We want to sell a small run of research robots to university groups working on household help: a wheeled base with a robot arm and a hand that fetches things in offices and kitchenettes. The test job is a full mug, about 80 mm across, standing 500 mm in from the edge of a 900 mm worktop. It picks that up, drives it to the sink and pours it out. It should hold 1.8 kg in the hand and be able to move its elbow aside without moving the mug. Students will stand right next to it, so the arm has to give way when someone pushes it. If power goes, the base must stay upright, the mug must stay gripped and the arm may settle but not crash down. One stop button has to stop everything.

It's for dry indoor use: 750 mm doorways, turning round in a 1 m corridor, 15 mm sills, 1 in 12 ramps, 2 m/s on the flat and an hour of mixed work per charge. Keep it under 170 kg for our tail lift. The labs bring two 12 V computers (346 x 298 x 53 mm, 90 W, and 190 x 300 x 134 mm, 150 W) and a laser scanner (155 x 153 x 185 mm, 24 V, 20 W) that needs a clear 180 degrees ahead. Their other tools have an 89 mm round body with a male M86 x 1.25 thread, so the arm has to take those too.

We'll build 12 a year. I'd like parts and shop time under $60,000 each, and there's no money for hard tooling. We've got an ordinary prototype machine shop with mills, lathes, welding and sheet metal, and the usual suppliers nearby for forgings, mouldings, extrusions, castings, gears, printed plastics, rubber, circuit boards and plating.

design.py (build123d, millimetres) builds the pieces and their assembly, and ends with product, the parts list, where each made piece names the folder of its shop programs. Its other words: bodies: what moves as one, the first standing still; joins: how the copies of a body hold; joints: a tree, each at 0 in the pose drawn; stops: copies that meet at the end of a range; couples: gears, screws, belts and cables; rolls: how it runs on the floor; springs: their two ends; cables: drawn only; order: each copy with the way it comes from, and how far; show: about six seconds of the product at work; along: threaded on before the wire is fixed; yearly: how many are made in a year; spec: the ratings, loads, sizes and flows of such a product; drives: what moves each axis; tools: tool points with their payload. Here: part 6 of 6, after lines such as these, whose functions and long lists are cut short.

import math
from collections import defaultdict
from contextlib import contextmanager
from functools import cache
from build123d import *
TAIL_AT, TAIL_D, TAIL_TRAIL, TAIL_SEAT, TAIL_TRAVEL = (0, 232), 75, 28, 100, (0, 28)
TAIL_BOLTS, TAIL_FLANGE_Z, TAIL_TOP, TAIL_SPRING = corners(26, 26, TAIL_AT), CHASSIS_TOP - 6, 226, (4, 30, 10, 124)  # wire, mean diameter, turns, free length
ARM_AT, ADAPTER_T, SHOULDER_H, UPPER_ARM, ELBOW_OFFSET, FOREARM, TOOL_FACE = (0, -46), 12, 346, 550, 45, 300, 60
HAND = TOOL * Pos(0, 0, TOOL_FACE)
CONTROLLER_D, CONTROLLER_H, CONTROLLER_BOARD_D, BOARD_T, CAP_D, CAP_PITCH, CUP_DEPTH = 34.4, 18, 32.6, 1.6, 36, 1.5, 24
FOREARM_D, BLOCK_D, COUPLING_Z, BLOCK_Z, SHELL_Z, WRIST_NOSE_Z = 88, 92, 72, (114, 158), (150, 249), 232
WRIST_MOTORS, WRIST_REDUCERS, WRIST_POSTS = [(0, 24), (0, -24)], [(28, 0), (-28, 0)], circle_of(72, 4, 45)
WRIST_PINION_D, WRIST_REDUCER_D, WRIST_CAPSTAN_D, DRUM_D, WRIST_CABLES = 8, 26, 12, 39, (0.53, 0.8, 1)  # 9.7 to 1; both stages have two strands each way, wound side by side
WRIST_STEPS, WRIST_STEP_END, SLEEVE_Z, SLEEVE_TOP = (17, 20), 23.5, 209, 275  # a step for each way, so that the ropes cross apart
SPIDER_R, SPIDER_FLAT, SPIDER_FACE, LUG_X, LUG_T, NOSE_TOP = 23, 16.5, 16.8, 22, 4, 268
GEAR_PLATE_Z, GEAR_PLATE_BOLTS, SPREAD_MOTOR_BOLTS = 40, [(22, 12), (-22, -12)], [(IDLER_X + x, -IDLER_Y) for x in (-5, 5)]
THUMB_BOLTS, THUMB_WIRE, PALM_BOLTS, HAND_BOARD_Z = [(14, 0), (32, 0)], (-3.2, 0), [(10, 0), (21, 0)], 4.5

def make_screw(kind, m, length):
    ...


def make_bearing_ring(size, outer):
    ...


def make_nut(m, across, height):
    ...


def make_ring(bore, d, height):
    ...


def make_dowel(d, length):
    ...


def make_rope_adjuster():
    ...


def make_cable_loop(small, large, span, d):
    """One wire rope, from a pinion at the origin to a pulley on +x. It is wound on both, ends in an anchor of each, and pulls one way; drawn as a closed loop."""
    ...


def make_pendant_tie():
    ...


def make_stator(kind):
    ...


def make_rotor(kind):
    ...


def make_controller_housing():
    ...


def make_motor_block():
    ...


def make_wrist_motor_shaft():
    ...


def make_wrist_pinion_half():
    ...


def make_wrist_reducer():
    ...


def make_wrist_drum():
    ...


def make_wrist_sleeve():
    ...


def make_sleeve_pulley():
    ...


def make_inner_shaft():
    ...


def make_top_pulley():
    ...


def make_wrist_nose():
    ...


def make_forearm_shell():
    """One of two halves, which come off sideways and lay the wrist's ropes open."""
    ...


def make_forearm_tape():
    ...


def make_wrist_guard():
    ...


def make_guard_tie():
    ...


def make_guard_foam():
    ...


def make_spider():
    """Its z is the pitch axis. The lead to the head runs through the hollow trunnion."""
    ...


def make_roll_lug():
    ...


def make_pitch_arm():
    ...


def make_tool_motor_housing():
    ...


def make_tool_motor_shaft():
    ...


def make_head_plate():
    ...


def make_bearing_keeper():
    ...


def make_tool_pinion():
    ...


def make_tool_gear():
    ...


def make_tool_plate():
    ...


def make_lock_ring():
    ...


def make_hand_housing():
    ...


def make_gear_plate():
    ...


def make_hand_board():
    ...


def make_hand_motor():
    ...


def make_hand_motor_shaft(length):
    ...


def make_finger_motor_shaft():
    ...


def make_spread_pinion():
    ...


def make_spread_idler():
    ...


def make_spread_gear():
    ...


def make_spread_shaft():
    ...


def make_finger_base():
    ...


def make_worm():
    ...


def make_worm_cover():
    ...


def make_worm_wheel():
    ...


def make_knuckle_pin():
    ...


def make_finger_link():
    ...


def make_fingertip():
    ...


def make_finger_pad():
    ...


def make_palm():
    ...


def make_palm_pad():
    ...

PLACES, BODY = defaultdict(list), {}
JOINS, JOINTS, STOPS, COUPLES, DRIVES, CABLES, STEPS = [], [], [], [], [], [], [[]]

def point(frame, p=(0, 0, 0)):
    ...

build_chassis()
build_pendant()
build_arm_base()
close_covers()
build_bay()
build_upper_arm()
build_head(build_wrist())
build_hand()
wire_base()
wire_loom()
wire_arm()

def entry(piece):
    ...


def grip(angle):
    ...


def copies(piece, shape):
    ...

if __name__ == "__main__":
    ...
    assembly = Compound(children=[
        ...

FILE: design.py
        *copies("Motor block", make_motor_block()),  # Motor block
        *copies("Controller housing", make_controller_housing()),  # Controller housing
        *copies("Wrist motor shaft", make_wrist_motor_shaft()),  # Wrist motor shaft
        *copies("Wrist stator", make_stator("Wrist")),  # Wrist stator
        *copies("Wrist rotor", make_rotor("Wrist")),  # Wrist rotor
        *copies("Block pin", make_dowel(3, 10)),  # Block pin
        *copies("Wrist pinion half", make_wrist_pinion_half()),  # Wrist pinion half
        *copies("Wrist pinion nut", make_nut(4, 7, 3.2)),  # Wrist pinion nut
        *copies("Inner shaft", make_inner_shaft()),  # Inner shaft
        *copies("Wrist sleeve", make_wrist_sleeve()),  # Wrist sleeve
        *copies("Wrist reducer", make_wrist_reducer()),  # Wrist reducer
        *copies("Wrist drum", make_wrist_drum()),  # Wrist drum
        *copies("Rope adjuster", make_rope_adjuster()),  # Rope adjuster
        *copies("Wrist post", make_ring(4.3, 8, WRIST_NOSE_Z - BLOCK_Z[1])),  # Wrist post
        *copies("Wrist nose", make_wrist_nose()),  # Wrist nose
        *copies("Stop pin 3x8", make_dowel(3, 8)),  # Stop pin 3x8
        *copies("Sleeve pulley", make_sleeve_pulley()),  # Sleeve pulley
        *copies("Top pulley", make_top_pulley()),  # Top pulley
        *copies("Spider", make_spider()),  # Spider
        *copies("Roll lug", make_roll_lug()),  # Roll lug
        *copies("Spider spacer", make_ring(15.05, 17.8, FOREARM - SPIDER_FLAT - SLEEVE_TOP)),  # Spider spacer
        *copies("Wrist first cable", make_cable_loop(WRIST_PINION_D, WRIST_REDUCER_D, math.dist(WRIST_MOTORS[0], WRIST_REDUCERS[0]), WRIST_CABLES[0])),  # Wrist first cable
        *copies("Wrist second cable", make_cable_loop(WRIST_CAPSTAN_D, DRUM_D, WRIST_REDUCERS[0][0], WRIST_CABLES[1])),  # Wrist second cable
        *copies("Forearm shell", make_forearm_shell()),  # Forearm shell
        *copies("Forearm tape", make_forearm_tape()),  # Forearm tape
        *copies("Guard tie", make_guard_tie()),  # Guard tie
        *copies("Pendant tie", make_pendant_tie()),  # Pendant tie
        *copies("Wrist guard", make_wrist_guard()),  # Wrist guard
        *copies("Guard foam", make_guard_foam()),  # Guard foam
        *copies("Tool motor shaft", make_tool_motor_shaft()),  # Tool motor shaft
        *copies("Tool plate", make_tool_plate()),  # Tool plate
        *copies("Pitch arm", make_pitch_arm()),  # Pitch arm
        *copies("Tool motor housing", make_tool_motor_housing()),  # Tool motor housing
        *copies("Tool stator", make_stator("Tool")),  # Tool stator
        *copies("Tool rotor", make_rotor("Tool")),  # Tool rotor
        *copies("Tool pinion", make_tool_pinion()),  # Tool pinion
        *copies("Head plate", make_head_plate()),  # Head plate
        *copies("Bearing keeper", make_bearing_keeper()),  # Bearing keeper
        *copies("Hand pin", make_dowel(2, 6)),  # Hand pin
        *copies("Lock ring", make_lock_ring()),  # Lock ring
        *copies("Tool gear", make_tool_gear()),  # Tool gear
        *copies("Tool nut", make_ring(25, 30, 4)),  # Tool nut
        *copies("Hand housing", make_hand_housing()),  # Hand housing
        *copies("Finger base", make_finger_base()),  # Finger base
        *copies("Thrust race", make_ring(3.2, 6, 2.45)),  # Thrust race
        *copies("Thrust washer", make_ring(3, 5.8, 1)),  # Thrust washer
        *copies("Worm", make_worm()),  # Worm
        *copies("Worm cover", make_worm_cover()),  # Worm cover
        *copies("Finger motor", make_hand_motor()),  # Finger motor
        *copies("Finger motor shaft", make_finger_motor_shaft()),  # Finger motor shaft
        *copies("Finger link", make_finger_link()),  # Finger link
        *copies("Worm wheel", make_worm_wheel()),  # Worm wheel
        *copies("Wheel pin", make_dowel(2, 8)),  # Wheel pin
        *copies("Fingertip", make_fingertip()),  # Fingertip
        *copies("Tip pin", make_dowel(4, 20)),  # Tip pin
        *copies("Finger pad", make_finger_pad()),  # Finger pad
        *copies("Knuckle pin", make_knuckle_pin()),  # Knuckle pin
        *copies("Spread shaft", make_spread_shaft()),  # Spread shaft
        *copies("Spread gear", make_spread_gear()),  # Spread gear
        *copies("Gear plate", make_gear_plate()),  # Gear plate
        *copies("Spread motor", make_hand_motor()),  # Spread motor
        *copies("Spread motor shaft", make_hand_motor_shaft(8.5)),  # Spread motor shaft
        *copies("Spread pinion", make_spread_pinion()),  # Spread pinion
        *copies("Spread idler", make_spread_idler()),  # Spread idler
        *copies("Hand spacer", make_ring(3.2, 6, GEAR_PLATE_Z - HAND_BOARD_Z - BOARD_T)),  # Hand spacer
        *copies("Hand board", make_hand_board()),  # Hand board
        *copies("Palm", make_palm()),  # Palm
        *copies("Palm pin", make_dowel(4, 12)),  # Palm pin
        *copies("Palm pad", make_palm_pad()),  # Palm pad
        *copies("Bearing 25x41 inner ring", make_bearing_ring("25x41", outer=False)),  # Bearing 25x41 inner ring
        *copies("Bearing 25x41 outer ring", make_bearing_ring("25x41", outer=True)),  # Bearing 25x41 outer ring
        *copies("Bearing 30x42 inner ring", make_bearing_ring("30x42", outer=False)),  # Bearing 30x42 inner ring
        *copies("Bearing 30x42 outer ring", make_bearing_ring("30x42", outer=True)),  # Bearing 30x42 outer ring
        *copies("Bearing 50x65 inner ring", make_bearing_ring("50x65", outer=False)),  # Bearing 50x65 inner ring
        *copies("Bearing 50x65 outer ring", make_bearing_ring("50x65", outer=True)),  # Bearing 50x65 outer ring
        *copies("Bearing 6002 inner ring", make_bearing_ring("6002", outer=False)),  # Bearing 6002 inner ring
        *copies("Bearing 6002 outer ring", make_bearing_ring("6002", outer=True)),  # Bearing 6002 outer ring
        *copies("Bearing 6205 inner ring", make_bearing_ring("6205", outer=False)),  # Bearing 6205 inner ring
        *copies("Bearing 6205 outer ring", make_bearing_ring("6205", outer=True)),  # Bearing 6205 outer ring
        *copies("Bearing 6700 inner ring", make_bearing_ring("6700", outer=False)),  # Bearing 6700 inner ring
        *copies("Bearing 6700 outer ring", make_bearing_ring("6700", outer=True)),  # Bearing 6700 outer ring
        *copies("Bearing 6800 inner ring", make_bearing_ring("6800", outer=False)),  # Bearing 6800 inner ring
        *copies("Bearing 6800 outer ring", make_bearing_ring("6800", outer=True)),  # Bearing 6800 outer ring
        *copies("Bearing 6802 inner ring", make_bearing_ring("6802", outer=False)),  # Bearing 6802 inner ring
        *copies("Bearing 6802 outer ring", make_bearing_ring("6802", outer=True)),  # Bearing 6802 outer ring
        *copies("Bearing 6805 inner ring", make_bearing_ring("6805", outer=False)),  # Bearing 6805 inner ring
        *copies("Bearing 6805 outer ring", make_bearing_ring("6805", outer=True)),  # Bearing 6805 outer ring
        *copies("Bearing 683 inner ring", make_bearing_ring("683", outer=False)),  # Bearing 683 inner ring
        *copies("Bearing 683 outer ring", make_bearing_ring("683", outer=True)),  # Bearing 683 outer ring
        *copies("Bearing 688 inner ring", make_bearing_ring("688", outer=False)),  # Bearing 688 inner ring
        *copies("Bearing 688 outer ring", make_bearing_ring("688", outer=True)),  # Bearing 688 outer ring
        *copies("Bearing 6900 inner ring", make_bearing_ring("6900", outer=False)),  # Bearing 6900 inner ring
        *copies("Bearing 6900 outer ring", make_bearing_ring("6900", outer=True)),  # Bearing 6900 outer ring
        *copies("Bearing 6901 inner ring", make_bearing_ring("6901", outer=False)),  # Bearing 6901 inner ring
        *copies("Bearing 6901 outer ring", make_bearing_ring("6901", outer=True)),  # Bearing 6901 outer ring
        *copies("Bearing 694 inner ring", make_bearing_ring("694", outer=False)),  # Bearing 694 inner ring
        *copies("Bearing 694 outer ring", make_bearing_ring("694", outer=True)),  # Bearing 694 outer ring
        *copies("Bearing 80x100 inner ring", make_bearing_ring("80x100", outer=False)),  # Bearing 80x100 inner ring
        *copies("Bearing 80x100 outer ring", make_bearing_ring("80x100", outer=True)),  # Bearing 80x100 outer ring
        *copies("Button screw M3x10", make_screw("Button", 3, 10)),  # Button screw M3x10
        *copies("Button screw M3x6", make_screw("Button", 3, 6)),  # Button screw M3x6
        *copies("Button screw M4x10", make_screw("Button", 4, 10)),  # Button screw M4x10
        *copies("Button screw M4x12", make_screw("Button", 4, 12)),  # Button screw M4x12
        *copies("Button screw M4x6", make_screw("Button", 4, 6)),  # Button screw M4x6
        *copies("Button screw M4x8", make_screw("Button", 4, 8)),  # Button screw M4x8
        *copies("Button screw M5x12", make_screw("Button", 5, 12)),  # Button screw M5x12
        *copies("Button screw M5x14", make_screw("Button", 5, 14)),  # Button screw M5x14
        *copies("Button screw M5x8", make_screw("Button", 5, 8)),  # Button screw M5x8
        *copies("Button screw M6x10", make_screw("Button", 6, 10)),  # Button screw M6x10
        *copies("Button screw M6x16", make_screw("Button", 6, 16)),  # Button screw M6x16
        *copies("Button screw M8x12", make_screw("Button", 8, 12)),  # Button screw M8x12
        *copies("Button screw M10x40", make_screw("Button", 10, 40)),  # Button screw M10x40
        *copies("Cap screw M2.5x10", make_screw("Cap", 2.5, 10)),  # Cap screw M2.5x10
        *copies("Cap screw M2x4", make_screw("Cap", 2, 4)),  # Cap screw M2x4
        *copies("Cap screw M6x12", make_screw("Cap", 6, 12)),  # Cap screw M6x12
        *copies("Cap screw M3x10", make_screw("Cap", 3, 10)),  # Cap screw M3x10
        *copies("Cap screw M3x12", make_screw("Cap", 3, 12)),  # Cap screw M3x12
        *copies("Cap screw M3x14", make_screw("Cap", 3, 14)),  # Cap screw M3x14
        *copies("Cap screw M3x50", make_screw("Cap", 3, 50)),  # Cap screw M3x50
        *copies("Cap screw M3x6", make_screw("Cap", 3, 6)),  # Cap screw M3x6
        *copies("Cap screw M4x10", make_screw("Cap", 4, 10)),  # Cap screw M4x10
        *copies("Cap screw M4x12", make_screw("Cap", 4, 12)),  # Cap screw M4x12
        *copies("Cap screw M4x30", make_screw("Cap", 4, 30)),  # Cap screw M4x30
        *copies("Cap screw M4x40", make_screw("Cap", 4, 40)),  # Cap screw M4x40
        *copies("Cap screw M4x50", make_screw("Cap", 4, 50)),  # Cap screw M4x50
        *copies("Cap screw M4x8", make_screw("Cap", 4, 8)),  # Cap screw M4x8
        *copies("Cap screw M4x90", make_screw("Cap", 4, 90)),  # Cap screw M4x90
        *copies("Cap screw M5x14", make_screw("Cap", 5, 14)),  # Cap screw M5x14
        *copies("Cap screw M5x20", make_screw("Cap", 5, 20)),  # Cap screw M5x20
        *copies("Cap screw M6x20", make_screw("Cap", 6, 20)),  # Cap screw M6x20
        *copies("Cap screw M6x70", make_screw("Cap", 6, 70)),  # Cap screw M6x70
        *copies("Flat screw M2x6", make_screw("Flat", 2, 6)),  # Flat screw M2x6
        *copies("Flat screw M2.5x6", make_screw("Flat", 2.5, 6)),  # Flat screw M2.5x6
        *copies("Flat screw M3x10", make_screw("Flat", 3, 10)),  # Flat screw M3x10
        *copies("Flat screw M3x12", make_screw("Flat", 3, 12)),  # Flat screw M3x12
        *copies("Flat screw M4x12", make_screw("Flat", 4, 12)),  # Flat screw M4x12
        *copies("Flat screw M4x16", make_screw("Flat", 4, 16)),  # Flat screw M4x16
        *copies("Flat screw M4x20", make_screw("Flat", 4, 20)),  # Flat screw M4x20
        *copies("Flat screw M5x16", make_screw("Flat", 5, 16)),  # Flat screw M5x16
        *copies("Flat screw M5x20", make_screw("Flat", 5, 20)),  # Flat screw M5x20
        *copies("Flat screw M6x12", make_screw("Flat", 6, 12)),  # Flat screw M6x12
        *copies("Flat screw M6x16", make_screw("Flat", 6, 16)),  # Flat screw M6x16
        *copies("Flat screw M6x20", make_screw("Flat", 6, 20)),  # Flat screw M6x20
        *copies("Flat screw M6x25", make_screw("Flat", 6, 25)),  # Flat screw M6x25
        *copies("Set screw M3x4", make_screw("Set", 3, 4)),  # Set screw M3x4
        *copies("Set screw M4x10", make_screw("Set", 4, 10)),  # Set screw M4x10
        *copies("Set screw M4x8", make_screw("Set", 4, 8)),  # Set screw M4x8
        *copies("Set screw M6x10", make_screw("Set", 6, 10)),  # Set screw M6x10
    ])

product = {
    "name": "HERB mobile manipulator",
    "yearly": 12,
    "pieces": {piece: entry(piece) for piece in PLACES},
    "bodies": {body: [copy for copy in BODY if BODY[copy] == body] for body in dict.fromkeys(BODY.values())},
    "joins": JOINS,
    "joints": JOINTS,
    "stops": STOPS,  # after power-up each axis is run slowly on to a stop, which gives its motor's encoder the turn that it is in
    "springs": [{"copy": "Tail spring-1", "from": ["tail stem", [*TAIL_AT, TAIL_SEAT]], "to": ["base", [*TAIL_AT, TAIL_FLANGE_Z]]}],
    "couples": COUPLES,  # a differential's inputs are hinged on its middle body, so each couple gives one of their two motions
    "drives": DRIVES,
    "tools": [{"on": "Palm-1", "at": point(HAND, (0, 0, 135)), "payload_kg": 1.8}],  # 3 kg at the tool face, less the hand
    "rolls": {"along": [0, -1, 0], "wheels": [["left wheel", "Tyre-1"], ["right wheel", "Tyre-2"]]},
    # 72 V, 20 A (50 A peak): each traction pack, its relay (whose coil the main switch feeds), its wheel amplifier, the wheel motor, its encoder and its brake. The packs are charged at the
    #   charge panel's 100 V socket, ahead of the relays. The amplifiers' bus feeds and reads the inertial unit.
    # 48 V, 30 A: four 12 V batteries in series, with a 50 A fuse as their middle link and the panel's 60 V socket; the main switch, the fuse block, the contactor, the loom, the safety board.
    #   From there jacketed cables of four cores (48 V, return, CAN pair) run to the seven motor controllers (each drives its motor's phases and reads its magnet) and to the hand board
    #   (24 V for its four motors). The cores are in thin PTFE: 0.5 mm2 behind 10 A to the yaw, shoulder and elbow, 0.34 mm2 behind 4 A to the wrist and the hand, and 0.34 mm2 for CAN.
    #   Where the bus runs on, it is spliced ahead of the controller's plug, so that each contact holds one core and carries one controller's current.
    # 24 V, 8 A: a converter, for the scanner. 12 V, 25 A: a converter, for the two computers and the router.
    # 5 V, 2 A: made on the safety board, for the arm computer and the pendant's lamps.
    # The stop button's first contact lies in series with the contactor's coil, whose auxiliary contact enables the wheel amplifiers; its second lies in the safety board's stop loop.
    #   No axis of the arm has a holding brake. Without power the safety board's relay lays a resistor across the motors' rail, so that the arm sinks slowly on to its stops, and the amplifiers short the wheel motors and let their brakes close.
    "cables": CABLES,
    "order": STEPS[0],
    "show": [
        {"move": {**grip(-50), "pitch": -22, "elbow": 14, "wrist pitch": 8}, "seconds": 0.8},
        {"move": {"roll": 250, "caster": 98, "caster wheel": -170, "tail wheel": -382, "pitch": 0, "elbow": 0, "wrist pitch": 0}, "seconds": 1.1},
        {"move": grip(0), "seconds": 0.5},
        {"move": {"yaw": -150, "pitch": -48, "arm roll": 32, "elbow": -20, "wrist roll": -26, "wrist pitch": 52, "tool roll": -37}, "seconds": 2},
        {"move": {"tool roll": -150}, "seconds": 0.8},
        {"move": {**grip(-60), "spread": 90, "tool roll": -37}, "seconds": 0.8},
    ],
    "spec": {"grams": 135000, "volts": 48},
}
